Subject: welding positioners for our hire fleet

We hire out welding equipment. Customers keep asking for a rotary welding positioner: a floor-standing machine with a round table that tilts and turns, so the seam lies flat under the torch. We would take 150 a year. They will be craned on and off lorries most weeks, stand in spatter and grinding dust, and be run by people who have never seen one before.

It should carry 1,000 kg on a 1,000 mm table, with the load's centre up to 300 mm above the face and 150 mm off centre. The table must tilt from level through 120 degrees in under a minute, and turn without end, both ways, at any speed from 0.12 to 0.9 rpm. With the table upright, a piece 1.5 m across must turn clear of the floor and the machine. With it level, the face should be no higher than 1,350 mm. A load must stay put when the power fails, and nothing may restart by itself afterwards.

Our clamps have M12 bolts for 14 mm T-slots to DIN 650. Customers have 380 V, three-phase, 50 Hz, 16 A sockets, and M16 floor anchors. They weld at up to 450 A without a break, and that current must not run through the bearings or the drives.

With the table level, the machine must fit a floor space of 1.5 by 1.3 m. It must weigh under 800 kg and hang level from a crane. Our fitters should be able to change either drive on site without taking the table off.

This is a middle-priced machine, not a premium one. You are a steel fabricator with a machine shop; at this number we won't pay for casting patterns or moulds.

# The design

The load settles most of this machine. I put the table face 174 mm above the tilt axis, which leaves room for a spindle and gears beneath it. The load's centre is then 474 mm above the axis and 150 mm aside, so its lever is √(474² + 150²) = 497 mm and its moment 9,810 N × 0.497 m = 4,880 N m. A 32 mm steel table weighs about 197 kg and adds 197 × 9.81 × 0.158 = 305 N m. I design the tilt for 5,200 N m. The peak falls between 70 and 110 degrees, inside the travel. Rotation needs 9,810 × 0.15 = 1,470 N m with the table upright.

**Where the uprights can stand**

Uprights outside the rim would let me sink the table toward the tilt axis and cut the moment. But they would stand at least 1,020 apart; with two 40 mm uprights and 295 mm of tilt drive, that makes 1,395 mm, and the limit is 1,300. So the uprights stand under the table, 720 over their outsides, with a cradle between them.

The table is now wider than the gap. Past 90 degrees its lower rim would swing into a column under the pivot. The columns therefore stand 160 mm behind the pivot and lean forward to reach it, at 28 degrees. The axis is 1,015 above the floor, which puts the level face at 1,189.

Each upright is a frame of 60 × 30 tube behind a 10 mm plate, on a leg of 100 × 50 × 6 tube. The tilt drive sits on one side, so that leg takes the tilt reaction. If the cross members passed nothing across, its toe would carry about 9 kN: 9,000 × 730 / 38,000 mm³ = 173 N/mm², against a yield of 235.

**Holding and moving 5,200 N m**

A cylinder on a 250 mm crank would lose half its lever at both ends of 120 degrees. At full tilt load and table still ask 5,000 N m, so it would push with 40 kN, and hired hydraulics leak. A gearbox straight on the pivot would have to be rated for the whole 5,200 N m.

A toothed sector divides that. With module 6 and 84 teeth to the full circle, driven by 17, the gearbox sees 5,200 × 17/84 = 1,050 N m. I buy a 600:1 double worm box rated 1,600 N m, and a 0.75 kW brake motor. At 40% efficiency they give 5.1 × 600 × 0.4 = 1,220 N m, or 6,050 at the cradle. I count on 5,500 after losses in the mesh and bushes. The speed is 1,400 / 2,965 = 0.47 rpm, so 120 degrees take 42 s.

The tooth force is 5,200 / 0.252 = 20.6 kN. Over the 46 mm where the teeth overlap, that bends the pinion's roots at about 250 N/mm², so sector and pinion are induction-hardened 42CrMo4. A spherical roller bearing next to the pinion takes this force; the gearbox's hollow shaft is left with about 1 kN m from the 50 mm overhang.

The worm locks only at rest, so the motor has a 10 N m spring brake. Even without friction the load asks only 5,200 / 2,965 = 1.75 N m there.

The cradle hangs on two 50 mm trunnions in greased bronze bushes. The drive side carries about 26 kN with the tooth force, roughly 19 N/mm² on the bronze. Its trunnion sits 60 mm deep and is cross-pinned; the other sits 22 mm deep. A cam on the pivot works a limit switch at each end, and hardened pins meet a solid block 3 degrees later.

**Turning slowly under the arc**

A toothed slewing ring would replace spindle and gear, but it wants a large flat seat on a welded deck. I prefer two stock tapered roller bearings, 90 and 65 mm bore, back to back in one bored tube. Their pressure centres lie about 118 mm apart. With the table upright, the upper one carries 9,810 × 488 / 118 = 41 kN, about 3 kN from the table and up to 11 kN from the gear's teeth. At 1 rpm the static rating counts, and both exceed 100 kN.

The bull gear has 80 teeth of module 4 and bolts directly to the table, so the driving torque bypasses the spindle's six M10 screws. At full tilt those hold 3.6 kN m, from 9,810 N on a lever of 366 mm. With class 8.8, at 29 kN each, the joint would open at about 4. So they are of class 10.9: at 43 kN each it opens at 4 × 43/29 = 5.9.

An 18-tooth pinion and a 450:1 worm box make 2,000:1. An inverter runs the motor from 7 to 75 Hz: 0.10 to 1.05 rpm. The box must give 331 N m of its 450. At 75 Hz the motor still has 3.4 N m, so 22% efficiency is enough. This worm should lock while running too, so its motor has no brake. The drive stays within 285 mm of the tilt axis and passes the top cover's edge at 307.

**450 A off a moving table**

A copper post, 390 mm from the centre, rubs on the table's underside, in an insulating phenolic sleeve. Its spring gives 8.4 N/mm × 21 mm = 176 N. A 120 mm² cable (3.75 A/mm² at 450 A) leads to an insulated socket in the rear panel, so the return passes no bearing or gear. The T-slots are 23 deep in 32 mm of plate, which leaves the post's track unbroken.

The rotation motor's cable crosses the frame in a conduit and rises in a free loop to a clip near the tilt axis.

**Made by cutting, welding, then boring**

At 150 a year, plates are laser-cut or flame-cut, tubes sawn, round parts turned and gears hobbed. Weld distortion sets the order: frame and cradle are welded first, then their bearing seats bored and gearbox faces machined. The bushes' seats are bored from outside, through larger holes in the side plates.

After painting, bushes and the tilt drive go into the frame. The cradle gets its spindle, rotation drive and sector, is hoisted into mesh, and the chilled trunnions are pushed in from outside. The earth contact, switches, rear panel, cabinet, top cover and table follow.

For service, each gear motor comes off with four foot screws and an end plate, while a circlip keeps the pinion's bearing from following it. A worn pinion then comes out the same way. The rotation pinion would measure 4 × (18 + 2) = 80 mm over its teeth, as much as its bearing, so its tips are turned to 79.5 mm and it passes once the circlip is out. The tilt pinion measures 6 × (17 + 2) = 114 mm, and its bearing only 90. So that bearing sits in a 116 mm sleeve, which four M6 screws hold in a 150 mm boss; pinion, bearing and sleeve come out together.

The cradle must be propped before the tilt motor or its gearbox comes off: the brake goes with the motor, and the worm alone locks only at rest. A loose prop can slip, so the frame needs a bolt-on toothed lock that holds the sector in any pose against the full 20.6 kN; its place has to be worked out.

**Against the brief**

The model that follows still lacks the sector lock and two guards, named below. It can't be released without them.

- 1,000 kg at 300 and 150 mm: not yet shown. Tilt has only 6% in hand (5,500 against 5,200 N m) and rests on an assumed worm efficiency, so the maker must confirm at least 38%, and a full-load start is to be tested. The spindle's screws have about 60% before their joint opens (5.9 against 3.6 kN m), but only when fully tightened, so their tightening must be checked.
- 1,000 mm table, 120 degrees, endless turning: met; the cam is cut for 120 degrees, and no cable reaches the table.
- Tilt in under a minute: met, 42 s.
- 0.12 to 0.9 rpm: met, 0.10 to 1.05. Motor heating at 7 Hz is to be tested; it may need a fan of its own.
- 1.5 m work, table upright: met. The legs' nearest edge is √(900² + 310²) = 952 mm from the turning axis, the floor 1,015; the work needs 750.
- Face height: met, 1,189 mm of 1,350.
- Floor space: met, 1,355 × 1,155 mm of 1,500 × 1,300, over feet, cabinet, tilt motor and table rim.
- Under 800 kg: about 700 by estimate, to be weighed.
- Hanging level: not shown. With the table level, the centre of gravity must lie between the side lugs, 95 mm behind the tilt axis, and the rear eye at 472. That and the lugs' welds, for weekly craning, are to be worked out, then tested with a spreader beam.
- Load held without power: tilt met, 10 N m of brake against 1.75. Rotation relies on its worm alone; both are to be tested, and rotation may need a brake too.
- No restart: reset works only with the rotation selector at 0 and no contactor welded; tilt runs only while its selector is held. To be tested.
- M12 clamps, M16 anchors, 380 V supply: met, with 14 mm slots, 18 mm holes and a 16 A plug.
- 450 A, clear of bearings and drives: met by the separate path. Welding without a break isn't proved: the socket is rated 500 A continuous, but the rubbing contact's heat is to be worked out and tested.
- Drive change with the table on: the layout allows it for motors, gearboxes and pinions, to be tried on the first machine. But the tilt motor, its gearbox and its pinion can't come off safely until the sector can be locked: missed there.
- Spatter and dust: spindle and pinion bearings are sealed, but the sector's open teeth still need a cover.
- First-time users: open; the controls need symbols and a trial.
- Middle price: not costed; to be done before release. No patterns or moulds are needed.

Some weak spots stay open. The solid stop has no buffer and the drive no torque limiter, so a failed limit switch may let the drive dent the block. A buffer or harder face must be sized for the stalled drive's 12,000 / 0.195 = 62 kN. A hood covers the tilt pinion and a band the bull gear, but the sector's other teeth are still open and need greasing and care. They can catch a hand, as can the 22 mm between rotation drive and top cover, and guards must keep hands out of both. Their shape has to be worked out round the swinging cradle. Tilt is read from a dial, with no encoder. Gear play lets an off-centre load drop about 1.25 mm at the rim as it passes over the top.

design.py (build123d, millimetres) builds the pieces and their assembly, and ends with product, the parts list, where each made piece names the folder of its shop programs. Its other words: bodies: what moves as one, the first standing still; joins: how the copies of a body hold; joints: a tree, each at 0 in the pose drawn; couples: gears, screws, belts and cables; followers: pushed along until they touch; springs: their two ends; cables: drawn only; order: each copy with the way it comes from, and how far; show: about six seconds of the product at work; stands: false if it is held, hung or bolted down; mounted: what a wall, door or bench holds; carries: the load of its use; yearly: how many are made in a year; spec: the ratings, loads, sizes and flows of such a product; drives: what moves each axis; tools: tool points with their payload; tolerances: datums, sizes and fits that matter, by piece. Part 1 of 4:

FILE: design.py
"""Rotary welding positioner: a 1,000 mm table that carries 1,000 kg, tilts 120 degrees and turns without end."""

import math

from build123d import *


# ---------------------------------------------------------------- pose and travel
TILT = 11
TABLE_TURN = 128
TILT_RANGE = 120  # the slant of the uprights lets the table's rim pass no further than 130
OVERRUN = 3  # from each limit switch to the solid stop

# ---------------------------------------------------------------- frame
AXIS_Z = 1015
HALF_WIDTH = 360
TOE_X, FRONT_X, REAR_X = -580, 160, 440
FOOT_L, FOOT_W, FOOT_T, FOOT_OUT, REAR_FOOT_SHIFT = 110, 80, 15, 45, 15
ANCHOR_D = 18  # for an M16 floor anchor
LEG = dict(w=50, h=100, wall=6, r=8)
NOSE_RUN, NOSE_ANGLE, NOSE_CAP_T = 85, 27, 4
POST = dict(w=60, h=30, wall=4, r=6)
CONDUIT = dict(w=25, h=25, wall=2, r=3)
CONDUIT_FROM, CONDUIT_TO = -55, 250
SIDE_T, CHEEK_R, CHEEK_LEAN, BLOCK_REACH = 10, 45, 28, 100
LUG_X, LUG_Z, LUG_T, LUG_R, LUG_EYE, LUG_TAIL = 95, 945, 12, 32, 30, 110  # the machine is hoisted with its table level, from a spreader beam
EAR_ROOM = 2  # round the third lifting eye, which the drive side plate reaches through the rear panel
COVER_T, COVER_X = 3, 307
NAME_PLATE, NAME_PLATE_AT = (165, 290, 1), (302, 620)
VENT_D = 5  # lets the air out of closed tubes while they are welded

LEG_TOP = FOOT_T + LEG["h"]
LEG_Y = HALF_WIDTH - LEG["w"] / 2
LEG_L = REAR_X - TOE_X - NOSE_CAP_T
CROSS_L = 2 * (HALF_WIDTH - LEG["w"])
CONDUIT_X, CONDUIT_Z = FRONT_X + LEG["w"] / 2, LEG_TOP + CONDUIT["h"] / 2
TOP_Z = AXIS_Z + CHEEK_R
INSIDE_Y = HALF_WIDTH - SIDE_T - POST["h"]
POST_Y = INSIDE_Y + POST["h"] / 2
REAR_POST_X = REAR_X - POST["w"] / 2
REAR_POST_L = TOP_Z - POST["w"] - LEG_TOP
RAIL_L = REAR_X - BLOCK_REACH
LEAN = math.radians(CHEEK_LEAN)
KNEE_DROP = (CHEEK_R + FRONT_X * math.cos(LEAN)) / math.sin(LEAN)
FRONT_POST_L = AXIS_Z - KNEE_DROP - LEG_TOP + POST["w"] / 2 * math.tan(LEAN / 2)
BRACE_FOOT = (FRONT_X + POST["w"] / 2, LEG_TOP + FRONT_POST_L)
BRACE_L = BRACE_FOOT[0] * math.sin(LEAN) + (AXIS_Z - BRACE_FOOT[1]) * math.cos(LEAN) - BLOCK_REACH
COVER_SCREW_X = (320, 410)
PANEL_BOTTOM, PANEL_SCREW_Z = 20, (170, 430, 690, 950)
RIVET_NUT = {6: (9, 11), 8: (11, 13)}  # across and long as set in the tubes' walls
EARTH_SOCKET_AT, EARTH_SOCKET_D, FRAME_BOND_AT = (-230, 900), 30, (350, 450)
CLIP_AT, CLIP_PITCH, CLIP_SLOPE, CLIP_EYE, CLIP_T = (230, 290), 200, 20, (-16, 5.5), 1.5  # cable clips on the far upright

# ---------------------------------------------------------------- tilt pivots
PIVOT_D, PIVOT_PLAY, END_PLAY = 50, 0.05, 0.2
SHIM_D, SHIM_T = 62, 2  # DIN 988; thicker or thinner ones take up what the two weldments stray
BUSH_D, BUSH_PRESS, BUSH_FLANGE_D, BUSH_FLANGE_T = 60, 0.06, 78, 3
BUSH_CLOSES = 0.05  # its bore shrinks this much as it is pressed in
GREASE_D, GREASE_GROOVE = 4, (5, 1)
BORING_ROOM = 2  # a side, in the side plates: the bushes' seats are bored through them from outside
TRUNNION_SCREWS, DIAL_SCREWS = ((13, 0), (-13, 0)), ((0, 17), (0, -17))
BOSS_D, SOCKET_D, SOCKET_SHRINK, PIVOT_CAP = 80, 48, 0.05, (70, 4)  # a trunnion is chilled, passed through its bush and screwed home: H7/r6
NEAR_SOCKET, FAR_SOCKET = 22, 60  # deep; the near trunnion bears 10 kN, and the far one 26 kN with the tooth force
CROSS_PIN, CROSS_PIN_BACK = (8, 32), 30  # through the far boss into its trunnion, this far behind the boss's end
CAM_PILOT, CAM_DOWEL, CAM_DOWEL_AT = 4, (5, 28), (19, 45)  # the limit cam sits over the far trunnion's end, and a dowel clocks it
BOSS_END_Y = INSIDE_Y - BUSH_FLANGE_T - END_PLAY - SHIM_T
TRUNNION_OUT = 49
TRUNNION_END_Y = BOSS_END_Y + TRUNNION_OUT
TRUNNION_L, DRIVE_TRUNNION_L = NEAR_SOCKET + TRUNNION_OUT, FAR_SOCKET + TRUNNION_OUT + CAM_PILOT
WELD_FIT = 0.4  # between a boss and the cut hole that it is welded into

# ---------------------------------------------------------------- cradle, about the tilt axis with the table level
CRADLE_X, CRADLE_TOP, CRADLE_BOTTOM = 260, 92, -105
NEAR_WALL_Y, FAR_WALL_Y, WALL_T, END_WALL_T = -300, 255, 20, 10
SECTOR_WALL_T, WALL_STOCK, ISLAND_D = 22, 3, 100  # faced square to the trunnions after welding, but for the island under the boss's weld
DATA_PLATE, DATA_PLATE_AT = (45, 60, 1), (-68, -40)
DECK_T, FLOOR_Z, RIB_T, RIB_SNIPE = 12, 8, 10, 12
EARTH_WAY, EARTH_DROP, GROMMET_D = (170, -15), (215, -110), 28  # the earth cable passes the front wall and runs under the floor, in the open
EARTH_CLIP_EYE, EARTH_CLIP_X, EARTH_CLIP_Y = (-20, 11.6), (-130, 40), 30
DRAIN_D, DRAINS = 8.5, ((-230, 205), (230, -255))  # they let water out of the box
SEAT, SEAT_R, SEAT_SHIFT = (244, 120, 1), 31.5, -12  # milled flat for the rotation gearbox
ROOM_X = CRADLE_X - END_WALL_T
ROOM_Y = (NEAR_WALL_Y + WALL_T, FAR_WALL_Y - SECTOR_WALL_T)
NEAR_BOSS_L, FAR_BOSS_L = BOSS_END_Y + ROOM_Y[0], BOSS_END_Y - ROOM_Y[1]

# ---------------------------------------------------------------- table
FACE_Z, TABLE_D, TABLE_T, TABLE_EDGE = 174, 1000, 32, 1.5
SLOTS, SLOT_W, SLOT_FROM, SLOT_TO, SLOT_ENTRY = 4, 14, 154, 455, 32  # T-slots DIN 650, for M12 bolts DIN 787
UNDERCUT_W, UNDERCUT_H, SLOT_DEPTH = 25, 11, 23  # the bolts' heads stay inside the table, clear of the earth post
GROOVE_RADII, GROOVE_DEPTH = range(175, 476, 30), 0.8
GEAR_BOLTS, SPINDLE_BOLTS = (115, 10), (50, 6)
COUNTERBORE, COUNTERBORE_R = {10: (17.5, 11), 16: (26, 17)}, 0.5  # for ISO 4762 heads
GEAR_BORE, PILOT_H, PILOT_PLAY = 175, 4, 0.1  # a pilot under the table centres the bull gear, and rests on the spindle's flange
UNDER_Z = FACE_Z - TABLE_T
FLANGE_Z = UNDER_Z - PILOT_H

# ---------------------------------------------------------------- spindle
UPPER_BEARING = dict(d=90, D=140, T=32, C=24)  # tapered roller bearing 32018
LOWER_BEARING = dict(d=65, D=100, T=23, C=17.5)  # tapered roller bearing 32013
SEAL_D, SEAL_T = 120, 12  # shaft seal DIN 3760
SEAT_FIT, HOUSING_FIT = 0.02, 0.03  # m5 on the shafts, N7 in the housings
SPIGOT_D, SPIGOT_H, SPIGOT_PLAY, FLANGE_D, FLANGE_T = 60, 6, 0.1, 172, 16  # the spigot alone centres the table; the flange clears the gear's bore
UPPER_CUP_Z, LOWER_CUP_Z, SPINDLE_END_Z, SPINDLE_WAIST = 74, 8, -32, 80
NUT_PITCH, NUT_D, NUT_T, TAB_WASHER_T, TAB_SLOT = 2, 85, 12, 1.5, (8, 3)  # locknut KM13, washer MB13
RELIEF_D, RELIEF_W = 62, 4
TUBE_D, TUBE_NECK_D, TUBE_TOP, TUBE_BOTTOM, TUBE_WAISTS, TUBE_STEP_Z = 165, 134, 119, -18, (88, 124), 30
CAP_H, CAP_ROOM, CAP_SPIGOT, CAP_BOLTS = 23, (97, 16), 6, (58.5, 4, 45)  # the room clears the lower bearing's cage, to DIN 5418
CAP_RING, RING_REBATE, BORE_EDGE = (100, 2), (103, 2.6), 0.5  # the O-ring is squeezed 20% between the cap's spigot and the rebate
UPPER_CONE_Z = UPPER_CUP_Z + UPPER_BEARING["T"]
LOWER_CONE_Z = LOWER_CUP_Z - LOWER_BEARING["T"]

# ---------------------------------------------------------------- the two drives
MOTOR_RPM, MAINS_HZ, INVERTER_HZ = 1400, 50, 75  # the inverter runs the rotation motor from 7 Hz up to this
MOTOR = dict(flange=140, spigot=130, bolts=(82.5, 4, 45), shaft=19, shaft_l=40, length=245, d=148)  # IEC frame 80, square flange FF165
BRAKE_L = 55  # the tilt motor is this much longer, for the brake under its cowl
BACKLASH = 0.2  # taken off the teeth of each wheel
# The tilt worm's lead of 4.2 degrees locks only at rest, so its motor has a brake; the rotation worm's 2.9 degrees lock while it runs too.
TILT_DRIVE = dict(module=6, wheel=84, teeth=17, face=52, collar=(60, 7), bearing=(50, 90, 28), shaft=45, key=(14, 9, 5.5, 160),  # key DIN 6885
                  circlip=(93.5, 3, 7.6),  # DIN 472: its groove's diameter, its thickness and its width
                  ratios=(10, 60), first=63, worm_y=-130, worm_r=24, middle=100, stage_x=240, hub=65, depth=196, foot=24, screw=16,
                  bolts=((85, 138), (-85, 138), (85, -210), (-85, -210)))
TURN_DRIVE = dict(module=4, wheel=80, teeth=18, face=42, collar=(50, 6), bearing=(40, 80, 28), shaft=35, key=(10, 8, 5, 80),  # key DIN 6885
                  circlip=(83.5, 2.5, 7), trim=0.5,  # turned off the pinion's tips, so that it passes through its bearing's seat
                  ratios=(7.5, 60), first=50, worm_y=80, worm_r=20, middle=56, stage_x=185, hub=50, depth=112, foot=14, screw=10,
                  bolts=((100, 25), (-100, 25), (100, -50), (-100, -50)))
MOTOR_FACE, BOX_SPIGOT, REGISTER_PLAY, SHAFT_PLAY = 80, 4, 0.04, 0.02
BEARING_PLAY, BEARING_FLOAT, GROOVE_PLAY = 0.02, 0.5, 0.15  # the gearbox locates a pinion; its bearing's outer ring floats in H7, this far off the circlip
END_PLATE, SHOULDER_R, KEYWAY_R = (60, 12), (0.8, 0.8, 2), 0.5
TILT_PINION_ANGLE, TURN_PINION_ANGLE = -25, 258
SECTOR_T, SECTOR_NOTCH_R = 48, 52  # its web is closed, so that no finger gets between it and the frame
SECTOR_BOLTS = tuple((side * x, y) for side in (1, -1) for x, y in ((210, -20), (110, -20), (70, -80)))
SECTOR_DOWELS, DOWEL, PIN_FIT = ((140, -80), (-140, -80)), (12, 40), 0.02  # pin holes P7, keyways P9
STOP_R, STOP_BLOCK, STOP_PIN, STOP_PIN_OUT = 195, (60, 40, 44), (20, 60), 14  # the block butts on the tilt pinion's boss
PAD_L, PAD_W, PAD_T = 240, 60, 18
TILT_BOSS_D, TILT_BOSS_Y, TURN_BOSS_D = 150, 314, 110
TILT_SLEEVE = dict(d=116, flange=8, screws=(66.5, 4, 45), head=(12, 4), thread=14)  # it holds the tilt pinion's bearing; without it the pinion can come out
GEAR_T, TURN_PINION_TOP = 42, 139
GEAR_GUARD = dict(t=3, room=8, slit=4, grease_hole=8)  # room round the teeth, and the slit under the table
HOOD = dict(r=63, t=2, wrap=268, length=56, inset=1)  # round the tilt pinion, open toward the sector
TILT_PINION_Y = FAR_WALL_Y + 2
TILT_BOX_Y = HALF_WIDTH + PAD_T
TILT_DRIVE["reach"] = TILT_BOX_Y - TILT_PINION_Y  # from the gearbox's face to the pinion's end
TURN_BOX_Z = FLOOR_Z + SEAT[2]
TURN_DRIVE["reach"] = TURN_PINION_TOP - TURN_BOX_Z

# ---------------------------------------------------------------- limit switches and angle scale
SWITCH_ANGLES, SWITCH_R, SWITCH_BODY, PLUNGER_D = (-66, -94), 70, (60, 30, 25), 8  # both hang below the pivot, clear of a shackle in the lug
SWITCH_SCREWS, SWITCH_TRIP = ((10, 10), (10, -10)), 2  # holes to EN 50047; the contact opens after this travel
SLIDE_T, SLIDE_BORE, SLIDE_WING, SLIDE_SCREWS = 6, 116, (84, -36), ((80, -46), (104, -80))  # the switches' plate; places as radius and angle
SLIDE_SET = 1.5  # degrees either way, in slots round the pivot: half the overrun, so no setting puts a switch behind its stop
CAM_T, CAM_LOW, CAM_HIGH, CAM_RAMP = 20, 48, 53, 14  # a plunger is 3.2 in at the solid stop
DIAL_D, DIAL_T, DIAL_STEP = 106, 2, 5
POINTER_ANGLE, POINTER_T, POINTER_W, POINTER_SCREWS = 15, 1.5, 12, (82, 94)

# ---------------------------------------------------------------- earth contact
EARTH_X, HOLDER, HOLDER_Z = -390, dict(d=42.4, wall=4), (-75, 97)
ARM_Z, ARM_T, ARM_W, GUSSET_H, LEDGE_L, ARM_BOLTS = -45, 10, 70, 70, 50, ((-28, 21), (-28, -21))
SLEEVE = dict(d=34, flange=(44, 6), bore=24.2, floor=-20, nose=(26, -85), way=12.3)
EARTH_POST = dict(head=(40, 30), shank=(24, 55), thread=18, flat=(16, 24), lug_thread=22)  # the cable's lug is screwed to the flat
EARTH_LUG = dict(palm=(19, 6), barrel=(19.5, 18, 50))  # tubular cable lug 120 mm2 with a narrow palm for M10
EARTH_ROD = dict(d=12, length=160, metal_end=15, nut_end=36)  # stud DIN 939
EARTH_SPRING = dict(wire=3, outer=22, active_coils=14, free_length=96)
WEAR = 4  # the post may follow the table this far

# ---------------------------------------------------------------- cabinet (x to the right and y up as its door is faced)
CABINET, CABINET_AT, SHEET_T, BEND_R, LIP = (450, 500, 250), (70, 730), 1.5, 1.5, 20
CABINET_BOLTS = tuple((x, y) for x in (-150, 150) for y in (-80, 190))
PLATE, PLATE_Z, PLATE_SCREWS = (400, 450, 2), 12, tuple((x, y) for x in (-188, 188) for y in (-213, 213))
DOOR_GAP, DOOR_H, HINGE_Y, HINGE_OUT, LOCK_X = 2, 14, (-160, 160), 7, 180
PANEL_HOLE, PANEL_THREAD = 22.5, 22  # IEC 60947-5 mounting hole
PANEL_KEYWAY, MAIN_SWITCH_PITCH = (3.2, 24.1), 48  # its keyway: wide, and across the hole with it
LOCK_FLATS, LOCK_SQUARE = 20, 8
FAN_AT, FAN_PITCH, INLET_AT = (150, 120), 105, (-150, 120)
MAIN_SWITCH_AT, RESET_AT, SUPPLY_AT, TOP_STOP_AT = (100, 165), (190, 165), (10, 165), (150, 130)
SOCKETS_AT = tuple((y, z) for y in (-60, -115, -170) for z in (135, 195))
SUPPLY_STUD_AT, EARTH_STUD_AT, OUTER_STUD_AT, DOOR_STUD_AT = (125, 165), (-150, 150), (170, 60), (-150, -170)
GRID, DUCT, DUCT_Y, DUCT_X, RISER_X = 9, (25, 45), (189, 45, -99), (-99, -99, -189), 180
RAIL_Y, RAIL_X, STRIP_AT = (117, -27), ((-99, 75), (-99, 162)), (27, -153)
MODULES = {"Main breaker": (54, 0, (-72,)), "Motor breaker": (45, 0, (-18,)), "Control breaker": (36, 0, (27,)),  # width, rail, places
           "Phase monitor": (23, 0, (63,)), "Line contactor": (45, 1, (-72,)), "Contactor": (45, 1, (-27, 18)), "Safety relay": (23, 1, (54,)),
           "Relay": (23, 1, (81, 108)), "DC supply": (35, 1, (144,))}
PARTITIONS = (3, 7)  # on the terminal strip: 24 V left of the first, earth between them, 380 V right of the second
INVERTER_AT, TRANSFORMER_AT = (-153, 9), (117, 117)
INVERTER_SCREWS, TRANSFORMER_SCREWS, STRIP_SCREWS = ((-26, 70), (26, -70)), ((-33, 38), (33, -38)), ((-106, 0), (106, 0))
PLATE_TOP = PLATE_Z + PLATE[2]
DOOR_Z = CABINET[2] + DOOR_GAP + DOOR_H
HINGE_AT = (-CABINET[0] / 2 - HINGE_OUT, DOOR_Z + HINGE_OUT)
HINGE_SIDE_Z, HINGE_DOOR_X, HINGE_PITCH = 220, -190, 30

# ---------------------------------------------------------------- pendant
PENDANT, PENDANT_AT, PENDANT_TURN = (96, 160, 62), (640, -70), 180  # it lies 100 or more from the table in every pose
PENDANT_FLANGE, PENDANT_TAB, FACE_T = 16, (12, 22, 45), 2
PENDANT_SCREWS = tuple((x, y) for x in (-57, 57) for y in (-68, 68))
GUARD, GUARD_D, GUARD_R = (146, 200), 6, 15
DISPLAY_AT, DISPLAY_CUT, DISPLAY_SCREWS = (0, 52), (60, 28), ((-37, 0), (37, 0))
KNOB_AT, SELECTORS_AT, PENDANT_STOP_AT = (-22, 2), ((22, 2), (-22, -48)), (22, -48)
PENDANT_STUD_AT = (-34, 50)

PITCH = {4: 0.7, 5: 0.8, 6: 1, 8: 1.25, 10: 1.5, 12: 1.75, 16: 2}
CLEAR = {4: 4.5, 5: 5.5, 6: 6.6, 8: 9, 10: 11, 12: 13.5, 16: 17.5}
CLINCH_HOLE, STANDOFF_HOLE = 5.4, 8.7
UP, DOWN = (Align.CENTER, Align.CENTER, Align.MIN), (Align.CENTER, Align.CENTER, Align.MAX)
FLIP = Rot(180, 0, 0)


# ================================================================ sketches and features
def polar(r, angle):
    return r * math.cos(math.radians(angle)), r * math.sin(math.radians(angle))


def ring(r, count, start=0):
    return [polar(r, start + 360 * k / count) for k in range(count)]


def shifted(points, by):
    return [(x + by[0], y + by[1]) for x, y in points]


def outline(points):
    """A polygon; a corner given as (x, y, r) is rounded."""
    with BuildSketch(mode=Mode.PRIVATE) as sketch:
        Polygon(*[p[:2] for p in points], align=None)
        for x, y, *radius in points:
            if radius:
                fillet(sketch.vertices().sort_by_distance((x, y, 0))[0], radius[0])
    return sketch.sketch


def strip(points, t, r):
    """The section of bent sheet: the points run along one face, and the metal lies on their left."""
    ways = [(Vector(*b) - Vector(*a)).normalized() for a, b in zip(points, points[1:])]
    face, back = [], []
    for point, before, after in zip(points, [ways[0], *ways], [*ways, ways[-1]]):
        other = Vector(*point) + Vector(-before.Y - after.Y, before.X + after.X) * (t / (1 + before.dot(after)))
        turn = before.cross(after).Z
        radii = ((), ()) if abs(turn) < 1e-6 else ((r + t,), (r,)) if turn > 0 else ((r,), (r + t,))
        face.append((*point, *radii[0]))
        back.append((other.X, other.Y, *radii[1]))
    return outline(face + back[::-1])


def hollow_section(w, h, wall, r):
    with BuildSketch(mode=Mode.PRIVATE) as sketch:
        RectangleRounded(w, h, r)
        RectangleRounded(w - 2 * wall, h - 2 * wall, r - wall, mode=Mode.SUBTRACT)
    return sketch.sketch


def stepped(start, steps, edge=1, bore=False):
    """The (radius, z) line of a shaft or bore from steps of (diameter, up to z), with its standing corners chamfered."""
    points, way = [], -1 if bore else 1
    for k, (d, end) in enumerate(steps):
        before = way * (d - steps[k - 1][0]) if k else math.inf
        after = way * (d - steps[k + 1][0]) if k + 1 < len(steps) else math.inf
        points += [(d / 2 - way * edge, start), (d / 2, start + edge)] if before > 2 * edge > 0 else [(d / 2, start)]
        points += [(d / 2, end - edge), (d / 2 - way * edge, end)] if after > 2 * edge > 0 else [(d / 2, end)]
        start = end
    return points


def half_section(outside, inside=()):
    """What a turned piece is revolved from."""
    inside = list(inside) or [(0, outside[0][1]), (0, outside[-1][1])]
    return Plane.XZ * outline([*outside, *inside[::-1]])


def drill_point(d):
    return d / 2 * math.tan(math.radians(20))


def drilled(d, depth):
    """A blind hole below z = 0."""
    with BuildPart(mode=Mode.PRIVATE) as hole:
        revolve(half_section([(d / 2, -depth), (d / 2, 0)], [(0, -depth - drill_point(d)), (0, 0)]), Axis.Z)
    return hole.part


def core_depth(d, depth):
    return depth + 3 * PITCH[d]


def tapped(d, depth):
    """A blind tapped hole below z = 0."""
    with BuildPart(mode=Mode.PRIVATE) as hole:
        Cylinder(d / 2, depth, align=DOWN)
        add(drilled(round(d - PITCH[d], 2), core_depth(d, depth)))
    return hole.part


def keyed_hole():
    """A panel hole with its keyway toward x."""
    wide, across = PANEL_KEYWAY
    with BuildSketch(mode=Mode.PRIVATE) as hole:
        Circle(PANEL_HOLE / 2)
        Rectangle(across - PANEL_HOLE / 2, wide, align=(Align.MIN, Align.CENTER))
    return hole.sketch


def counterbored(d, through):
    """The hole for a cap screw in a hardened piece, below z = 0."""
    across, depth = COUNTERBORE[d]
    with BuildPart(mode=Mode.PRIVATE) as hole:
        revolve(half_section([(across / 2, -depth, COUNTERBORE_R), (across / 2, 0)]), Axis.Z)
        Cylinder(CLEAR[d] / 2, through, align=DOWN)
    return hole.part


def gear_outline(module, teeth, start=0):
    """Involute teeth of 20 degrees with the roots that a hob leaves; the first tooth stands at the angle start."""
    pitch, pressure, depth = module * teeth / 2, math.radians(20), 1.25 * module
    base, tip, root = pitch * math.cos(pressure), pitch + module, pitch - depth
    half_tooth, nose = (math.pi * module / 2 - BACKLASH) / 2, 0.2 * module
    run, corner = (depth - nose) / math.tan(pressure), half_tooth + depth * math.tan(pressure) + nose * math.tan(math.pi / 4 - pressure / 2)

    def involute(r):
        roll = math.acos(base / r)
        return r, math.degrees(half_tooth / pitch + math.tan(pressure) - pressure - math.tan(roll) + roll)

    def trochoid(u):
        out = 1 + nose / math.hypot(depth - nose, u)
        x, y = pitch - (depth - nose) * out, u * out
        return math.hypot(x, y), math.degrees((corner + u) / pitch - math.atan2(y, x))

    foot = trochoid(run)[0]
    flank = [involute(foot + (tip - foot) * (k / 5) ** 1.5) for k in range(6)]
    blend = [*[trochoid(run * (k / 6) ** 1.3) for k in range(6)], flank[0]]
    edges, step, heel = [], 360 / teeth, blend[0][1]
    for middle in (start + step * k for k in range(teeth)):
        edges += [Edge.make_spline([Vector(*polar(r, middle + side * angle)) for r, angle in curve]) for side in (-1, 1) for curve in (blend, flank)]
        edges += [Edge.make_three_point_arc(*[polar(tip, middle + side * flank[-1][1]) for side in (-1, 0, 1)]),
                  Edge.make_three_point_arc(*[polar(root, middle + angle) for angle in (heel, step / 2, step - heel)])]
    return Face(Wire(edges))


def centres(drive):
    return drive["module"] * (drive["wheel"] + drive["teeth"]) / 2


def tip_radius(drive, which):
    return drive["module"] * (drive[which] / 2 + 1)


def on_switch(angle, x, y):
    """A point of the limit switch that stands at this angle, from the tilt axis."""
    return tuple(Vector(SWITCH_R + x, y).rotate(Axis.Z, angle))[:2]


def place(origin, x=(1, 0, 0), z=(0, 0, 1)):
    return Plane(origin, x_dir=x, z_dir=z).location


TILT_PINION = polar(centres(TILT_DRIVE), TILT_PINION_ANGLE)
PAD_BOLTS, PAD_Y = [(x, 0) for x, _ in TILT_DRIVE["bolts"][:2]], [y for _, y in TILT_DRIVE["bolts"][::2]]
TURN_PINION = polar(centres(TURN_DRIVE), TURN_PINION_ANGLE)
STOP_LEAD = OVERRUN + math.degrees(math.asin((STOP_BLOCK[1] + STOP_PIN[0]) / 2 / STOP_R))
STOP_PINS = (polar(STOP_R, TILT_PINION_ANGLE + STOP_LEAD), polar(STOP_R, TILT_PINION_ANGLE - TILT_RANGE - STOP_LEAD))
SEAT_AT = (TURN_PINION[0], TURN_PINION[1] + SEAT_SHIFT)
SLIDE_HOLES = [polar(*at) for at in SLIDE_SCREWS]
SWITCH_HOLES = [on_switch(angle, *at) for angle in SWITCH_ANGLES for at in SWITCH_SCREWS]
EARTH_CLIP_HOLES = [*[(x, EARTH_WAY[0] + EARTH_CLIP_EYE[0]) for x in EARTH_CLIP_X], (EARTH_DROP[0] - EARTH_CLIP_EYE[0], EARTH_CLIP_Y)]
POINTER_HOLES = [polar(r, POINTER_ANGLE) for r in POINTER_SCREWS]
CLIP_HOLES = shifted([(0, 0), polar(CLIP_PITCH, CLIP_SLOPE)], (CLIP_AT[0], CLIP_AT[1] - AXIS_Z))
BOND_HOLE = (FRAME_BOND_AT[0], FRAME_BOND_AT[1] - AXIS_Z)
FAN_SCREWS = shifted(ring(FAN_PITCH / math.sqrt(2), 4, 45), FAN_AT)
MAIN_SWITCH_SCREWS = ring(MAIN_SWITCH_PITCH / math.sqrt(2), 4, 45)
HINGE_SCREW_Y = [y + side * HINGE_PITCH / 2 for y in HINGE_Y for side in (-1, 1)]
UNIT_HOLES = [*shifted(INVERTER_SCREWS, INVERTER_AT), *shifted(TRANSFORMER_SCREWS, TRANSFORMER_AT), *shifted(STRIP_SCREWS, STRIP_AT)]
RAIL_HOLES = [(x, y) for y, (left, right) in zip(RAIL_Y, RAIL_X) for x in (left + GRID, right - GRID)]
PLATE_HOLES = UNIT_HOLES + RAIL_HOLES


# ================================================================ frame
def nose_line():
    """The cut end of a leg, from its underside to its top."""
    drop = NOSE_RUN * math.tan(math.radians(NOSE_ANGLE))
    return [(0, -LEG["h"] / 2), (0, LEG["h"] / 2 - drop), (NOSE_RUN, LEG["h"] / 2)]


def make_leg():
    heel, knee, crest = nose_line()
    with BuildPart() as leg:
        extrude(Plane.YZ * hollow_section(**LEG), LEG_L)
        side_view = outline([heel, (*knee, NOSE_CAP_T), crest, (LEG_L, crest[1]), (LEG_L, heel[1])])
        extrude(Plane.XZ * side_view, LEG["w"], both=True, mode=Mode.INTERSECT)
    return leg.part


def make_nose_cap():
    heel, knee, crest = nose_line()
    short = polar(NOSE_CAP_T / math.tan(math.radians(NOSE_ANGLE)), NOSE_ANGLE)
    with BuildPart() as cap:
        section = strip([heel, knee, (crest[0] - short[0], crest[1] - short[1])], NOSE_CAP_T, NOSE_CAP_T)
        extrude(Plane.XZ * section, LEG["w"] / 2 - 1, both=True)
    return cap.part


def make_foot_plate():
    with BuildPart() as foot:
        with BuildSketch():
            with Locations((FOOT_L / 2 - FOOT_OUT, 0)):
                RectangleRounded(FOOT_L, FOOT_W, 6)
            with Locations((-FOOT_OUT / 2, 0)):
                Circle(ANCHOR_D / 2, mode=Mode.SUBTRACT)
        extrude(amount=FOOT_T)
    return foot.part


def make_tube(section, length, mitres=(0, 0), holes=()):
    """A sawn tube along z; holes are (diameter, z, side) in the walls that face x."""
    reach = section["w"]
    start, end = (reach * math.tan(math.radians(m)) for m in mitres)
    with BuildPart() as tube:
        extrude(Plane.XY.offset(-reach) * hollow_section(**section), length + 2 * reach)
        cuts = outline([(-reach, -start), (reach, start), (reach, length + end), (-reach, length - end)])
        extrude(Plane.XZ * cuts, section["h"], both=True, mode=Mode.INTERSECT)
        for d, z, side in holes:
            with Locations(place((side * section["w"] / 2, 0, z), (0, 0, 1), (side, 0, 0))):
                Cylinder(d / 2, section["wall"] + 1, align=DOWN, mode=Mode.SUBTRACT)
    return tube.part


CROSS_HOLES = [(VENT_D, CROSS_L / 2, 1)]
FRONT_POST_HOLES = [(VENT_D, FRONT_POST_L / 2, 1)]
TOP_TIE_HOLES = [(VENT_D, INSIDE_Y, 1)]
REAR_POST_HOLES = [(RIVET_NUT[8][0], z - LEG_TOP, 1) for z in PANEL_SCREW_Z]
TOP_RAIL_HOLES = [(RIVET_NUT[6][0], x - BLOCK_REACH, 1) for x in COVER_SCREW_X]


def make_cross_member():
    return make_tube(LEG, CROSS_L, holes=CROSS_HOLES)


def make_conduit():
    return make_tube(CONDUIT, CONDUIT_TO - CONDUIT_FROM)


def make_front_post():
    return make_tube(POST, FRONT_POST_L, (0, CHEEK_LEAN / 2), FRONT_POST_HOLES)


def make_brace():
    return make_tube(POST, BRACE_L, (-CHEEK_LEAN / 2, 0))


def make_rear_post():
    return make_tube(POST, REAR_POST_L, holes=REAR_POST_HOLES)


def make_top_rail():
    return make_tube(POST, RAIL_L, holes=TOP_RAIL_HOLES)


def make_top_tie():
    return make_tube(POST, 2 * INSIDE_Y, holes=TOP_TIE_HOLES)


def cheek(points):
    """An outline that runs from the slanted edge through the points to the top edge, and closes round the pivot."""
    with BuildSketch(mode=Mode.PRIVATE) as sketch:
        with BuildLine():
            Polyline(polar(CHEEK_R, 180 + CHEEK_LEAN), *points, (0, CHEEK_R))
            CenterArc((0, 0), CHEEK_R, 90, 90 + CHEEK_LEAN)
        make_face()
    return sketch.sketch


def make_side_plate():
    sole = LEG_TOP - AXIS_Z
    with BuildPart() as plate:
        extrude(cheek([(FRONT_X, -KNEE_DROP), (FRONT_X, sole), (REAR_X, sole), (REAR_X, CHEEK_R)]), SIDE_T)
        Hole(BUSH_D / 2 + BORING_ROOM)
    return plate.part


def lug_outline():
    """A lifting eye beside the line x = 0, with its tail downward."""
    eye = (LUG_R, 0)
    tangent = 2 * math.degrees(math.atan2(LUG_R, LUG_TAIL))
    with BuildSketch(mode=Mode.PRIVATE) as sketch:
        with BuildLine():
            Polyline((LUG_R, LUG_R), (0, LUG_R), (0, -LUG_TAIL), shifted([polar(LUG_R, -tangent)], eye)[0])
            CenterArc(eye, LUG_R, -tangent, 90 + tangent)
        make_face()
        with Locations(eye):
            Circle(LUG_EYE / 2, mode=Mode.SUBTRACT)
    return sketch.sketch


def make_drive_side_plate():  # its holes, and the third lifting eye that keeps the hoisted machine level
    with BuildPart() as plate:
        add(make_side_plate())
        extrude(Pos(REAR_X, CHEEK_R - LUG_R) * lug_outline(), SIDE_T, dir=(0, 0, 1))
        with Locations(TILT_PINION):
            Hole((TILT_BOSS_D + WELD_FIT) / 2)
            with Locations(*TILT_DRIVE["bolts"]):
                Hole(CLEAR[16] / 2)
        with Locations(*POINTER_HOLES):
            Hole(4 / 2)
        with Locations(*SLIDE_HOLES, *CLIP_HOLES, BOND_HOLE):
            Hole(6 / 2)
    return plate.part


def make_pivot_block():
    along = Vector(*polar(BLOCK_REACH, CHEEK_LEAN - 90))
    brace_end = [tuple(along + Vector(*polar(r, 180 + CHEEK_LEAN)))[:2] for r in (CHEEK_R, CHEEK_R - POST["w"])]
    with BuildPart() as block:
        extrude(cheek([*brace_end, (BLOCK_REACH, CHEEK_R - POST["w"]), (BLOCK_REACH, CHEEK_R)]), POST["h"])
        Hole(BUSH_D / 2)
        with Locations(place((0, CHEEK_R, POST["h"] / 2), z=(0, 1, 0))):
            Cylinder(6 / 2, CHEEK_R, align=DOWN, mode=Mode.SUBTRACT)
    return block.part


def make_lifting_lug():
    with BuildPart() as lug:
        extrude(lug_outline(), LUG_T, dir=(0, 0, 1))
    return lug.part


def make_gearbox_pad():
    with BuildPart() as pad:
        Box(PAD_L, PAD_W, PAD_T, align=UP)
        with Locations(*PAD_BOLTS):
            Hole(16 / 2)
    return pad.part


def make_sleeve(d, bore, length, edge=1):
    with BuildPart() as sleeve:
        revolve(half_section(stepped(0, [(d, length)], edge), stepped(0, [(bore, length)], edge, bore=True)), Axis.Z)
    return sleeve.part


def bearing_z(drive):
    """Where a pinion's support bearing starts, from the gearbox's face."""
    return drive["reach"] - drive["face"] - drive["collar"][1] - drive["bearing"][2]


def circlip_groove(drive):
    """Diameter, start and width."""
    d, thick, _ = drive["circlip"]
    return d, bearing_z(drive) - BEARING_FLOAT - thick, thick + GROOVE_PLAY


def make_pinion_boss(drive, sizes):
    d, start, wide = circlip_groove(drive)
    with BuildPart() as boss:
        add(make_sleeve(*sizes))
        with Locations((0, 0, start)):
            Cylinder(d / 2, wide, align=UP, mode=Mode.SUBTRACT)
    return boss.part


TILT_SEAT = (TILT_SLEEVE["d"], TILT_DRIVE["bearing"][1] + BEARING_PLAY, TILT_BOX_Y - TILT_BOSS_Y)
TURN_BOSS = (TURN_BOSS_D, TURN_DRIVE["bearing"][1] + BEARING_PLAY, CRADLE_TOP - TURN_BOX_Z)


def make_tilt_pinion_boss():
    flange = TILT_SLEEVE["flange"]
    with BuildPart() as boss:
        add(Pos(0, 0, flange) * make_sleeve(TILT_BOSS_D, TILT_SLEEVE["d"] + REGISTER_PLAY, TILT_BOX_Y - TILT_BOSS_Y - flange))
        with Locations(place((0, 0, flange), z=(0, 0, -1))), Locations(*ring(*TILT_SLEEVE["screws"])):
            add(tapped(6, TILT_SLEEVE["thread"]), mode=Mode.SUBTRACT)
    return boss.part


def make_tilt_bearing_sleeve():
    across, deep = TILT_SLEEVE["head"]
    with BuildPart() as sleeve:
        add(make_pinion_boss(TILT_DRIVE, TILT_SEAT))
        add(make_sleeve(TILT_BOSS_D, TILT_SLEEVE["d"] - 10, TILT_SLEEVE["flange"]))
        with Locations(*ring(*TILT_SLEEVE["screws"])):
            Hole(CLEAR[6] / 2)
            Cylinder(across / 2, deep, align=UP, mode=Mode.SUBTRACT)
    return sleeve.part


def make_stop_block():
    with BuildPart() as block:
        Box(*STOP_BLOCK, align=UP)
    return block.part


HOOD_Z = TILT_DRIVE["reach"] - HOOD["inset"] - HOOD["length"]


def make_pinion_hood():
    with BuildPart() as hood:
        with BuildSketch(Plane.XZ):
            with Locations((HOOD["r"], 0)):
                Rectangle(HOOD["t"], HOOD["length"], align=Align.MIN)
        revolve(axis=Axis.Z, revolution_arc=HOOD["wrap"])
    return hood.part


def make_top_cover():
    with BuildPart() as cover:
        with BuildSketch():
            with Locations(((REAR_X + COVER_T - COVER_X) / 2, 0)):
                RectangleRounded(REAR_X + COVER_T - COVER_X, 2 * HALF_WIDTH, 2)
        extrude(amount=COVER_T)
        with Locations(*[(x - COVER_X, y) for x in COVER_SCREW_X for y in (-POST_Y, POST_Y)]):
            Hole(8 / 2)
    return cover.part


def make_rear_panel():
    with BuildPart() as panel:
        with BuildSketch():
            with Locations((0, (TOP_Z + PANEL_BOTTOM) / 2)):
                RectangleRounded(2 * HALF_WIDTH - 4, TOP_Z - PANEL_BOTTOM - 1, 2)
            with Locations((HALF_WIDTH - SIDE_T - EAR_ROOM, TOP_Z - LUG_R - LUG_TAIL - EAR_ROOM)):
                RectangleRounded(2 * SIDE_T, 2 * LUG_TAIL, 2, align=Align.MIN, mode=Mode.SUBTRACT)
        extrude(amount=COVER_T)
        with Locations(*[(y, z) for z in PANEL_SCREW_Z for y in (-POST_Y, POST_Y)], *shifted(CABINET_BOLTS, CABINET_AT)):
            Hole(10 / 2)
        with Locations(EARTH_SOCKET_AT):
            Hole((EARTH_SOCKET_D + 1) / 2)
    return panel.part


def make_label(wide, high, thick):
    with BuildPart() as plate:
        with BuildSketch():
            RectangleRounded(wide, high, 2)
        extrude(amount=thick)
    return plate.part


def make_name_plate():
    return make_label(*NAME_PLATE)


def make_data_plate():
    return make_label(*DATA_PLATE)


# ================================================================ tilt pivots
BUSH_OUTSIDE = stepped(-BUSH_FLANGE_T, [(BUSH_FLANGE_D, 0), (BUSH_D + BUSH_PRESS, POST["h"] - 1)], 0.5)
BUSH_INSIDE = stepped(-BUSH_FLANGE_T, [(PIVOT_D + BUSH_CLOSES, POST["h"] - 1)], 1, bore=True)
CAP_SCREW_THREAD, DIAL_THREAD, PIN_ROOM = 12, 15, 2
CROSS_PIN_IN = CROSS_PIN[1] - (BOSS_D - SOCKET_D) / 2
CAM_DOWEL_IN = CAM_DOWEL[1] - (CAM_T - CAM_PILOT) - DIAL_T


def make_pivot_bush():
    with BuildPart() as bush:
        revolve(half_section(BUSH_OUTSIDE, BUSH_INSIDE), Axis.Z)
        with Locations((0, 0, POST["h"] / 2)):
            Cylinder(PIVOT_D / 2 + GREASE_GROOVE[1], GREASE_GROOVE[0], mode=Mode.SUBTRACT)
            Cylinder(GREASE_D / 2, BUSH_D, rotation=(0, 90, 0), align=UP, mode=Mode.SUBTRACT)
    return bush.part


def trunnion_outside(socket, length, stock=0):
    """The seat, which passes through the bush, a taper that leads into it, and the journal."""
    seat, journal, edge = (SOCKET_D + SOCKET_SHRINK) / 2 + stock, (PIVOT_D - PIVOT_PLAY) / 2 + stock, 1 + stock
    return [(seat - edge, 0), (seat, edge), (seat, socket - 1), (journal, socket + 1), (journal, length - edge), (journal - edge, length)]


def make_pivot_pin(socket, length, thread):
    with BuildPart() as pin:
        revolve(half_section(trunnion_outside(socket, length)), Axis.Z)
        with Locations((0, 0, length)):
            with Locations(*TRUNNION_SCREWS):
                add(counterbored(10, length), mode=Mode.SUBTRACT)
            with Locations(*DIAL_SCREWS):
                add(tapped(6, thread), mode=Mode.SUBTRACT)
    return pin.part


def make_trunnion():
    return make_pivot_pin(NEAR_SOCKET, TRUNNION_L, CAP_SCREW_THREAD)


def make_drive_trunnion():
    with BuildPart() as trunnion:
        add(make_pivot_pin(FAR_SOCKET, DRIVE_TRUNNION_L, DIAL_THREAD))
        with Locations(place((0, (SOCKET_D + SOCKET_SHRINK) / 2, FAR_SOCKET - CROSS_PIN_BACK), z=(0, 1, 0))):
            add(drilled(CROSS_PIN[0] - PIN_FIT, CROSS_PIN_IN + PIN_ROOM), mode=Mode.SUBTRACT)
        with Locations((*polar(*CAM_DOWEL_AT), DRIVE_TRUNNION_L)):
            add(drilled(CAM_DOWEL[0] - PIN_FIT, CAM_DOWEL_IN + PIN_ROOM), mode=Mode.SUBTRACT)
    return trunnion.part


def make_pivot_cap():
    with BuildPart() as cap:
        Cylinder(PIVOT_CAP[0] / 2, PIVOT_CAP[1], align=UP)
        with Locations(*DIAL_SCREWS):
            Hole(CLEAR[6] / 2)
    return cap.part


def make_trunnion_boss(length, depth):
    floor = length - depth
    with BuildPart() as boss:
        socket = stepped(floor, [(SOCKET_D, length)], 1, bore=True)[2:]
        revolve(half_section(stepped(0, [(BOSS_D, length)]), [(0, 0), (0, floor), (SOCKET_D / 2, floor), *socket]), Axis.Z)
        with Locations(*TRUNNION_SCREWS):
            Cylinder(10 / 2, floor, align=UP, mode=Mode.SUBTRACT)
    return boss.part


def make_near_trunnion_boss():
    return make_trunnion_boss(NEAR_BOSS_L, NEAR_SOCKET)


def make_far_trunnion_boss():
    with BuildPart() as boss:
        add(make_trunnion_boss(FAR_BOSS_L, FAR_SOCKET))
        with Locations(place((0, 0, FAR_BOSS_L - CROSS_PIN_BACK), z=(0, 1, 0))):
            Cylinder((CROSS_PIN[0] - PIN_FIT) / 2, BOSS_D, align=UP, mode=Mode.SUBTRACT)
    return boss.part


# ================================================================ cradle
def make_cradle_side(thick=WALL_T):
    with BuildPart() as wall:
        with Locations((0, CRADLE_BOTTOM)):
            Box(2 * CRADLE_X, CRADLE_TOP - CRADLE_BOTTOM, thick, align=(Align.CENTER, Align.MIN, Align.MIN))
        Hole((BOSS_D + WELD_FIT) / 2)
    return wall.part


def make_sector_wall():
    with BuildPart() as wall:
        add(make_cradle_side(SECTOR_WALL_T))
        with BuildSketch():
            Circle(ISLAND_D / 2)
            Circle((BOSS_D + WELD_FIT) / 2, mode=Mode.SUBTRACT)
        extrude(amount=-WALL_STOCK)
        with Locations(*SECTOR_BOLTS):
            Hole(16 / 2)
        with Locations(*SECTOR_DOWELS):
            Hole((DOWEL[0] - PIN_FIT) / 2)
    return wall.part


def make_cradle_back():
    with BuildPart() as wall:
        with Locations((ROOM_Y[0], CRADLE_BOTTOM)):
            Box(ROOM_Y[1] - ROOM_Y[0], CRADLE_TOP - CRADLE_BOTTOM, END_WALL_T, align=Align.MIN)
    return wall.part


def make_cradle_front():
    with BuildPart() as wall:
        add(make_cradle_back())
        with Locations(EARTH_WAY):
            Hole(GROMMET_D / 2)
    return wall.part


def make_cradle_plate(tube_d):
    with BuildPart() as plate:
        with Locations((0, ROOM_Y[0])):
            Box(2 * ROOM_X, ROOM_Y[1] - ROOM_Y[0], DECK_T, align=(Align.CENTER, Align.MIN, Align.MIN))
        Hole((tube_d + WELD_FIT) / 2)
        with Locations(TURN_PINION):
            Hole((TURN_BOSS_D + WELD_FIT) / 2)
    return plate.part


def make_cradle_deck():
    return make_cradle_plate(TUBE_D)


def make_cradle_floor():
    with BuildPart() as floor:
        add(make_cradle_plate(TUBE_NECK_D))
        with BuildSketch():
            with Locations(SEAT_AT):
                RectangleRounded(*SEAT[:2], SEAT_R)
        extrude(amount=SEAT[2], mode=Mode.SUBTRACT)
        with Locations(*shifted(TURN_DRIVE["bolts"], TURN_PINION)):
            Hole(10 / 2)
        with Locations(*EARTH_CLIP_HOLES):
            Hole(6 / 2)
        with Locations(*DRAINS):
            Hole(DRAIN_D / 2)
    return floor.part


def make_cradle_rib():
    with BuildPart() as rib:
        with BuildSketch() as web:
            Rectangle(ROOM_X - TUBE_D / 2, CRADLE_TOP - FLOOR_Z - 2 * DECK_T, align=Align.MIN)
            chamfer(web.vertices(), RIB_SNIPE)
        extrude(amount=RIB_T)
    return rib.part


def make_rotation_pinion_boss():
    return make_pinion_boss(TURN_DRIVE, TURN_BOSS)


PINION_REACH = centres(TURN_DRIVE) + tip_radius(TURN_DRIVE, "teeth")
GEAR_GUARD_R = (PINION_REACH + tip_radius(TURN_DRIVE, "wheel")) / 2 + GEAR_GUARD["room"]
GEAR_GUARD_SHIFT = (PINION_REACH - tip_radius(TURN_DRIVE, "wheel")) / 2
GEAR_GUARD_H = UNDER_Z - GEAR_GUARD["slit"] - CRADLE_TOP


def make_gear_guard():
    """A band round the bull gear and its pinion; a grease gun reaches the pinion through its hole."""
    with BuildPart() as guard:
        Cylinder(GEAR_GUARD_R + GEAR_GUARD["t"], GEAR_GUARD_H, align=UP)
        Hole(GEAR_GUARD_R)
        with Locations(place((0, 0, GEAR_GUARD_H / 2), (0, 0, 1), (-1, 0, 0))):
            Cylinder(GEAR_GUARD["grease_hole"] / 2, 2 * GEAR_GUARD_R, align=UP, mode=Mode.SUBTRACT)
    return guard.part


# ================================================================ spindle and table
TUBE_OUTSIDE = stepped(TUBE_BOTTOM, [(TUBE_NECK_D, FLOOR_Z + DECK_T), (TUBE_D, TUBE_TOP)])
TUBE_BORES = [(RING_REBATE[0], TUBE_BOTTOM + RING_REBATE[1]), (LOWER_BEARING["D"] - HOUSING_FIT, LOWER_CUP_Z), (TUBE_WAISTS[0], TUBE_STEP_Z),
              (TUBE_WAISTS[1], UPPER_CUP_Z), (UPPER_BEARING["D"] - HOUSING_FIT, TUBE_TOP)]
CAP_THREAD, SPINDLE_THREAD = 14, 18
RELIEF_Z = LOWER_CONE_Z - 1
SPINDLE_STEPS = [(LOWER_BEARING["d"], RELIEF_Z), (LOWER_BEARING["d"] + SEAT_FIT, LOWER_CUP_Z + 4), (SPINDLE_WAIST, UPPER_CUP_Z - 2),
                 (UPPER_BEARING["d"] + SEAT_FIT, UPPER_CONE_Z), (SEAL_D, FLANGE_Z - FLANGE_T), (FLANGE_D, FLANGE_Z),
                 (SPIGOT_D - SPIGOT_PLAY, FLANGE_Z + SPIGOT_H - 1)]
CAP_OUTSIDE = stepped(-CAP_H, [(TUBE_NECK_D, 0), (LOWER_BEARING["D"] - 0.2, CAP_SPIGOT)], 0.5)


def make_spindle_tube():
    with BuildPart() as tube:
        revolve(half_section(TUBE_OUTSIDE, stepped(TUBE_BOTTOM, TUBE_BORES, BORE_EDGE, bore=True)), Axis.Z)
        with Locations(place((0, 0, TUBE_BOTTOM), z=(0, 0, -1))), Locations(*ring(*CAP_BOLTS)):
            add(tapped(6, CAP_THREAD), mode=Mode.SUBTRACT)
    return tube.part


def make_spindle():
    with BuildPart() as spindle:
        revolve(half_section(stepped(SPINDLE_END_Z, SPINDLE_STEPS, 1.5)), Axis.Z)
        relief = [(r, z) for r in (SPINDLE_WAIST / 2, RELIEF_D / 2) for z in (RELIEF_Z, RELIEF_Z + RELIEF_W)]
        revolve(half_section(relief[:2], relief[2:]), Axis.Z, mode=Mode.SUBTRACT)
        with BuildSketch(Plane.YZ.offset(LOWER_BEARING["d"] / 2 - TAB_SLOT[1])):
            SlotCenterPoint((0, SPINDLE_END_Z), (0, RELIEF_Z), TAB_SLOT[0])
        extrude(amount=TAB_SLOT[1] + 1, mode=Mode.SUBTRACT)
        with Locations((0, 0, FLANGE_Z)), Locations(*ring(*SPINDLE_BOLTS)):
            add(tapped(10, SPINDLE_THREAD), mode=Mode.SUBTRACT)
    return spindle.part


def make_spindle_cap():
    with BuildPart() as cap:
        revolve(half_section(CAP_OUTSIDE), Axis.Z)
        with Locations((0, 0, -CAP_ROOM[1])):
            Cylinder(CAP_ROOM[0] / 2, CAP_H, align=UP, mode=Mode.SUBTRACT)
        Hole(6 / 2)
        with Locations(*ring(*CAP_BOLTS)):
            Hole(CLEAR[6] / 2)
    return cap.part


def make_table():
    with BuildPart() as table:
        revolve(half_section(stepped(0, [(TABLE_D, TABLE_T)], TABLE_EDGE)), Axis.Z)
        pilot = (GEAR_BORE - PILOT_PLAY) / 2
        revolve(half_section([(pilot - BORE_EDGE, -PILOT_H), (pilot, BORE_EDGE - PILOT_H), (pilot, 0)]), Axis.Z)
        for r in GROOVE_RADII:
            vee = [(r, TABLE_T - GROOVE_DEPTH), (r + GROOVE_DEPTH + 1, TABLE_T + 1), (r - GROOVE_DEPTH - 1, TABLE_T + 1)]
            revolve(Plane.XZ * outline(vee), Axis.Z, mode=Mode.SUBTRACT)
        for wide, high in ((SLOT_W, SLOT_DEPTH), (UNDERCUT_W, UNDERCUT_H)):
            with BuildSketch(Plane.XY.offset(TABLE_T - SLOT_DEPTH)):
                with PolarLocations((SLOT_FROM + SLOT_TO) / 2, SLOTS):
                    SlotCenterToCenter(SLOT_TO - SLOT_FROM, wide)
            extrude(amount=high, mode=Mode.SUBTRACT)
        with Locations((0, 0, TABLE_T)), PolarLocations(SLOT_TO, SLOTS):
            CounterBoreHole(DRAIN_D / 2, SLOT_ENTRY / 2, SLOT_DEPTH)  # a nut lies on the entry's floor, and grit falls through its small hole
        with Locations((0, 0, TABLE_T)), Locations(*ring(*SPINDLE_BOLTS)):
            CounterBoreHole(CLEAR[10] / 2, COUNTERBORE[10][0] / 2, COUNTERBORE[10][1])
        with Locations(*ring(*GEAR_BOLTS)):
            Hole(16 / 2)
        recess = [(SPIGOT_D / 2 + 1, -PILOT_H), (SPIGOT_D / 2, 1 - PILOT_H), (SPIGOT_D / 2, SPIGOT_H - PILOT_H)]
        revolve(half_section(recess), Axis.Z, mode=Mode.SUBTRACT)
    return table.part


# ================================================================ gears
def make_bull_gear():
    with BuildPart() as gear:
        extrude(gear_outline(TURN_DRIVE["module"], TURN_DRIVE["wheel"]), GEAR_T, dir=(0, 0, 1))
        revolve(half_section(stepped(0, [(GEAR_BORE, GEAR_T)], bore=True)), Axis.Z, mode=Mode.SUBTRACT)
        with Locations(*ring(*GEAR_BOLTS)):
            add(FLIP * counterbored(16, GEAR_T), mode=Mode.SUBTRACT)
    return gear.part


SECTOR_PHASE = 180 / TILT_DRIVE["wheel"]


def make_tilt_sector():
    """Half a wheel; z = 0 is its outer face."""
    tip = tip_radius(TILT_DRIVE, "wheel")
    with BuildPart() as sector:
        extrude(gear_outline(TILT_DRIVE["module"], TILT_DRIVE["wheel"], SECTOR_PHASE), SECTOR_T, dir=(0, 0, 1))
        Box(3 * tip, 2 * tip, 3 * SECTOR_T, align=(Align.CENTER, Align.MIN, Align.CENTER), mode=Mode.SUBTRACT)
        Hole(SECTOR_NOTCH_R)
        with Locations(*SECTOR_BOLTS):
            add(FLIP * counterbored(16, SECTOR_T), mode=Mode.SUBTRACT)
        with Locations(*SECTOR_DOWELS):
            Hole((DOWEL[0] - PIN_FIT) / 2)
        with Locations(*STOP_PINS):
            Hole((STOP_PIN[0] - PIN_FIT) / 2)
    return sector.part


SHAFT_THREAD = 22

def shaft_end(drive):
    return 2 - drive["depth"]


def shaft_steps(drive):
    teeth_z = drive["reach"] - drive["face"]
    return [(drive["shaft"] - SHAFT_PLAY, bearing_z(drive) + 1), (drive["bearing"][0] + SEAT_FIT, teeth_z - drive["collar"][1]),
            (drive["collar"][0], teeth_z), (2 * tip_radius(drive, "teeth") - drive.get("trim", 0), drive["reach"])]


def make_pinion_shaft(drive):
    """A pinion cut on its shaft; z = 0 lies in the gearbox's face."""
    width, _, depth, length = drive["key"]
    with BuildPart() as keyway:
        with BuildSketch(Plane.YZ.offset(drive["shaft"] / 2 - depth)):
            with Locations((0, -drive["middle"])):
                SlotOverall(length, width - PIN_FIT, rotation=90)
        extrude(amount=depth)
        fillet(keyway.faces().sort_by(Axis.X)[0].edges(), KEYWAY_R)
    roots = {(d / 2, z): r for (d, z), r in zip(shaft_steps(drive), SHOULDER_R)}
    with BuildPart() as shaft:
        revolve(half_section([(*p, roots[p]) if p in roots else p for p in stepped(shaft_end(drive), shaft_steps(drive))]), Axis.Z)
        with BuildSketch(Plane.XY.offset(drive["reach"] - drive["face"])):
            Circle(tip_radius(drive, "teeth") + 1)
            add(gear_outline(drive["module"], drive["teeth"]), mode=Mode.SUBTRACT)
        extrude(amount=drive["face"], mode=Mode.SUBTRACT)
        add(keyway.part, mode=Mode.SUBTRACT)
        with Locations(place((0, 0, shaft_end(drive)), z=(0, 0, -1))):
            add(tapped(10, SHAFT_THREAD), mode=Mode.SUBTRACT)
    return shaft.part


def make_tilt_pinion():
    return make_pinion_shaft(TILT_DRIVE)


def make_rotation_pinion():
    return make_pinion_shaft(TURN_DRIVE)


def spacer_sizes(drive):
    return drive["collar"][0], drive["shaft"] + 0.2, bearing_z(drive) - BOX_SPIGOT, 0.5


def make_tilt_spacer():
    return make_sleeve(*spacer_sizes(TILT_DRIVE))


def make_rotation_spacer():
    return make_sleeve(*spacer_sizes(TURN_DRIVE))


def make_end_plate():
    with BuildPart() as plate:
        Cylinder(END_PLATE[0] / 2, END_PLATE[1], align=UP)
        Hole(CLEAR[10] / 2)
    return plate.part


# ================================================================ limit cam and angle scale
CAM_DOWEL_HOLE, CAM_PLAY = polar(CAM_DOWEL_AT[0], 180 - CAM_DOWEL_AT[1]), 0.04


def ramp_left():
    """The degrees from where a plunger's ball trips its switch to the top of the ramp."""
    x, y = polar(CAM_LOW, CAM_RAMP)
    lean, ball = math.atan2(CAM_HIGH - x, y), PLUNGER_D / 2
    return math.degrees(lean - math.acos((CAM_HIGH * math.cos(lean) + ball) / (CAM_LOW + ball + SWITCH_TRIP)))


def make_limit_cam():
    """Its ramps have pressed the switches in by their tripping travel at 0 and at full tilt."""
    level, tipped = SWITCH_ANGLES[0] + ramp_left(), SWITCH_ANGLES[1] - TILT_RANGE - ramp_left()
    with BuildPart() as cam:
        with BuildSketch():
            with BuildLine():
                CenterArc((0, 0), CAM_HIGH, level, 360 + tipped - level)
                Line(polar(CAM_HIGH, tipped), polar(CAM_LOW, tipped + CAM_RAMP))
                CenterArc((0, 0), CAM_LOW, tipped + CAM_RAMP, level - tipped - 2 * CAM_RAMP)
                Line(polar(CAM_LOW, level - CAM_RAMP), polar(CAM_HIGH, level))
            make_face()
        extrude(amount=CAM_T)
        with Locations((0, 0, CAM_T)):
            Cylinder(PIVOT_D / 2, CAM_PILOT, align=DOWN, mode=Mode.SUBTRACT)
        with Locations(*DIAL_SCREWS):
            Hole(CLEAR[6] / 2)
        with Locations(CAM_DOWEL_HOLE):
            Hole((CAM_DOWEL[0] + CAM_PLAY) / 2)
    return cam.part


def make_switch_plate():
    """It carries both switches, and turns in its slots about the tilt axis, z."""
    (length, wide, _), (level, tipped) = SWITCH_BODY, SWITCH_ANGLES
    corners = [on_switch(tipped, -SWITCH_R, -wide / 2), (*on_switch(tipped, length, -wide / 2), 3), on_switch(tipped, length, wide / 2),
               on_switch(level, length, -wide / 2), (*on_switch(level, length, wide / 2), 3), (*polar(*SLIDE_WING), 6)]
    with BuildPart() as plate:
        with BuildSketch():
            add(outline(corners))
            Circle(SLIDE_BORE / 2, mode=Mode.SUBTRACT)
            for r, angle in SLIDE_SCREWS:
                with Locations(polar(r, angle)):
                    SlotCenterToCenter(2 * r * math.radians(SLIDE_SET), CLEAR[6], rotation=angle + 90, mode=Mode.SUBTRACT)
        extrude(amount=SLIDE_T)
        with Locations(*SWITCH_HOLES):
            Hole(4 / 2)
    return plate.part


def dial_ticks():
    """The ends of each tick, a longer one every 30 degrees."""
    return [[polar(DIAL_D / 2 - inset, 180 - POINTER_ANGLE + tilt) for inset in (1.5, 7 if tilt % 30 else 13)] for tilt in range(0, TILT_RANGE + 1, DIAL_STEP)]


def make_angle_dial():
    with BuildPart() as dial:
        Cylinder(DIAL_D / 2, DIAL_T, align=UP)
        with Locations(*DIAL_SCREWS):
            Hole(CLEAR[6] / 2)
        with Locations(polar(*CAM_DOWEL_AT)):
            Hole(CLEAR[5] / 2)
        with BuildSketch(Plane.XY.offset(DIAL_T)):
            for ends in dial_ticks():
                SlotArc(Edge.make_line(*ends), 0.2)
        extrude(amount=-0.3, mode=Mode.SUBTRACT)
    return dial.part


def make_pointer():
    rise = TRUNNION_END_Y + CAM_T + DIAL_T - HALF_WIDTH - POINTER_T
    tip, step, tail = DIAL_D / 2 + 1, POINTER_SCREWS[0] - 12, POINTER_SCREWS[1] + 7
    with BuildPart() as pointer:
        extrude(Plane.XZ * strip([(tip, rise), (step, rise), (step, 0), (tail, 0)], POINTER_T, BEND_R), POINTER_W / 2, both=True)
        half = [(tip, 0.5), (tip + POINTER_W, POINTER_W / 2), (tail, POINTER_W / 2)]
        extrude(outline([*[(x, -y) for x, y in half], *half[::-1]]), 2 * rise, mode=Mode.INTERSECT)
        with Locations(*[(x, 0) for x in POINTER_SCREWS]):
            Hole(CLEAR[4] / 2)
    return pointer.part


# ================================================================ earth contact
ARM_L = -EARTH_X - CRADLE_X - 8
SLEEVE_OUTSIDE = stepped(SLEEVE["nose"][1], [(SLEEVE["nose"][0], HOLDER_Z[0]), (SLEEVE["d"], HOLDER_Z[1]),
                                             (SLEEVE["flange"][0], HOLDER_Z[1] + SLEEVE["flange"][1])], 0.5)
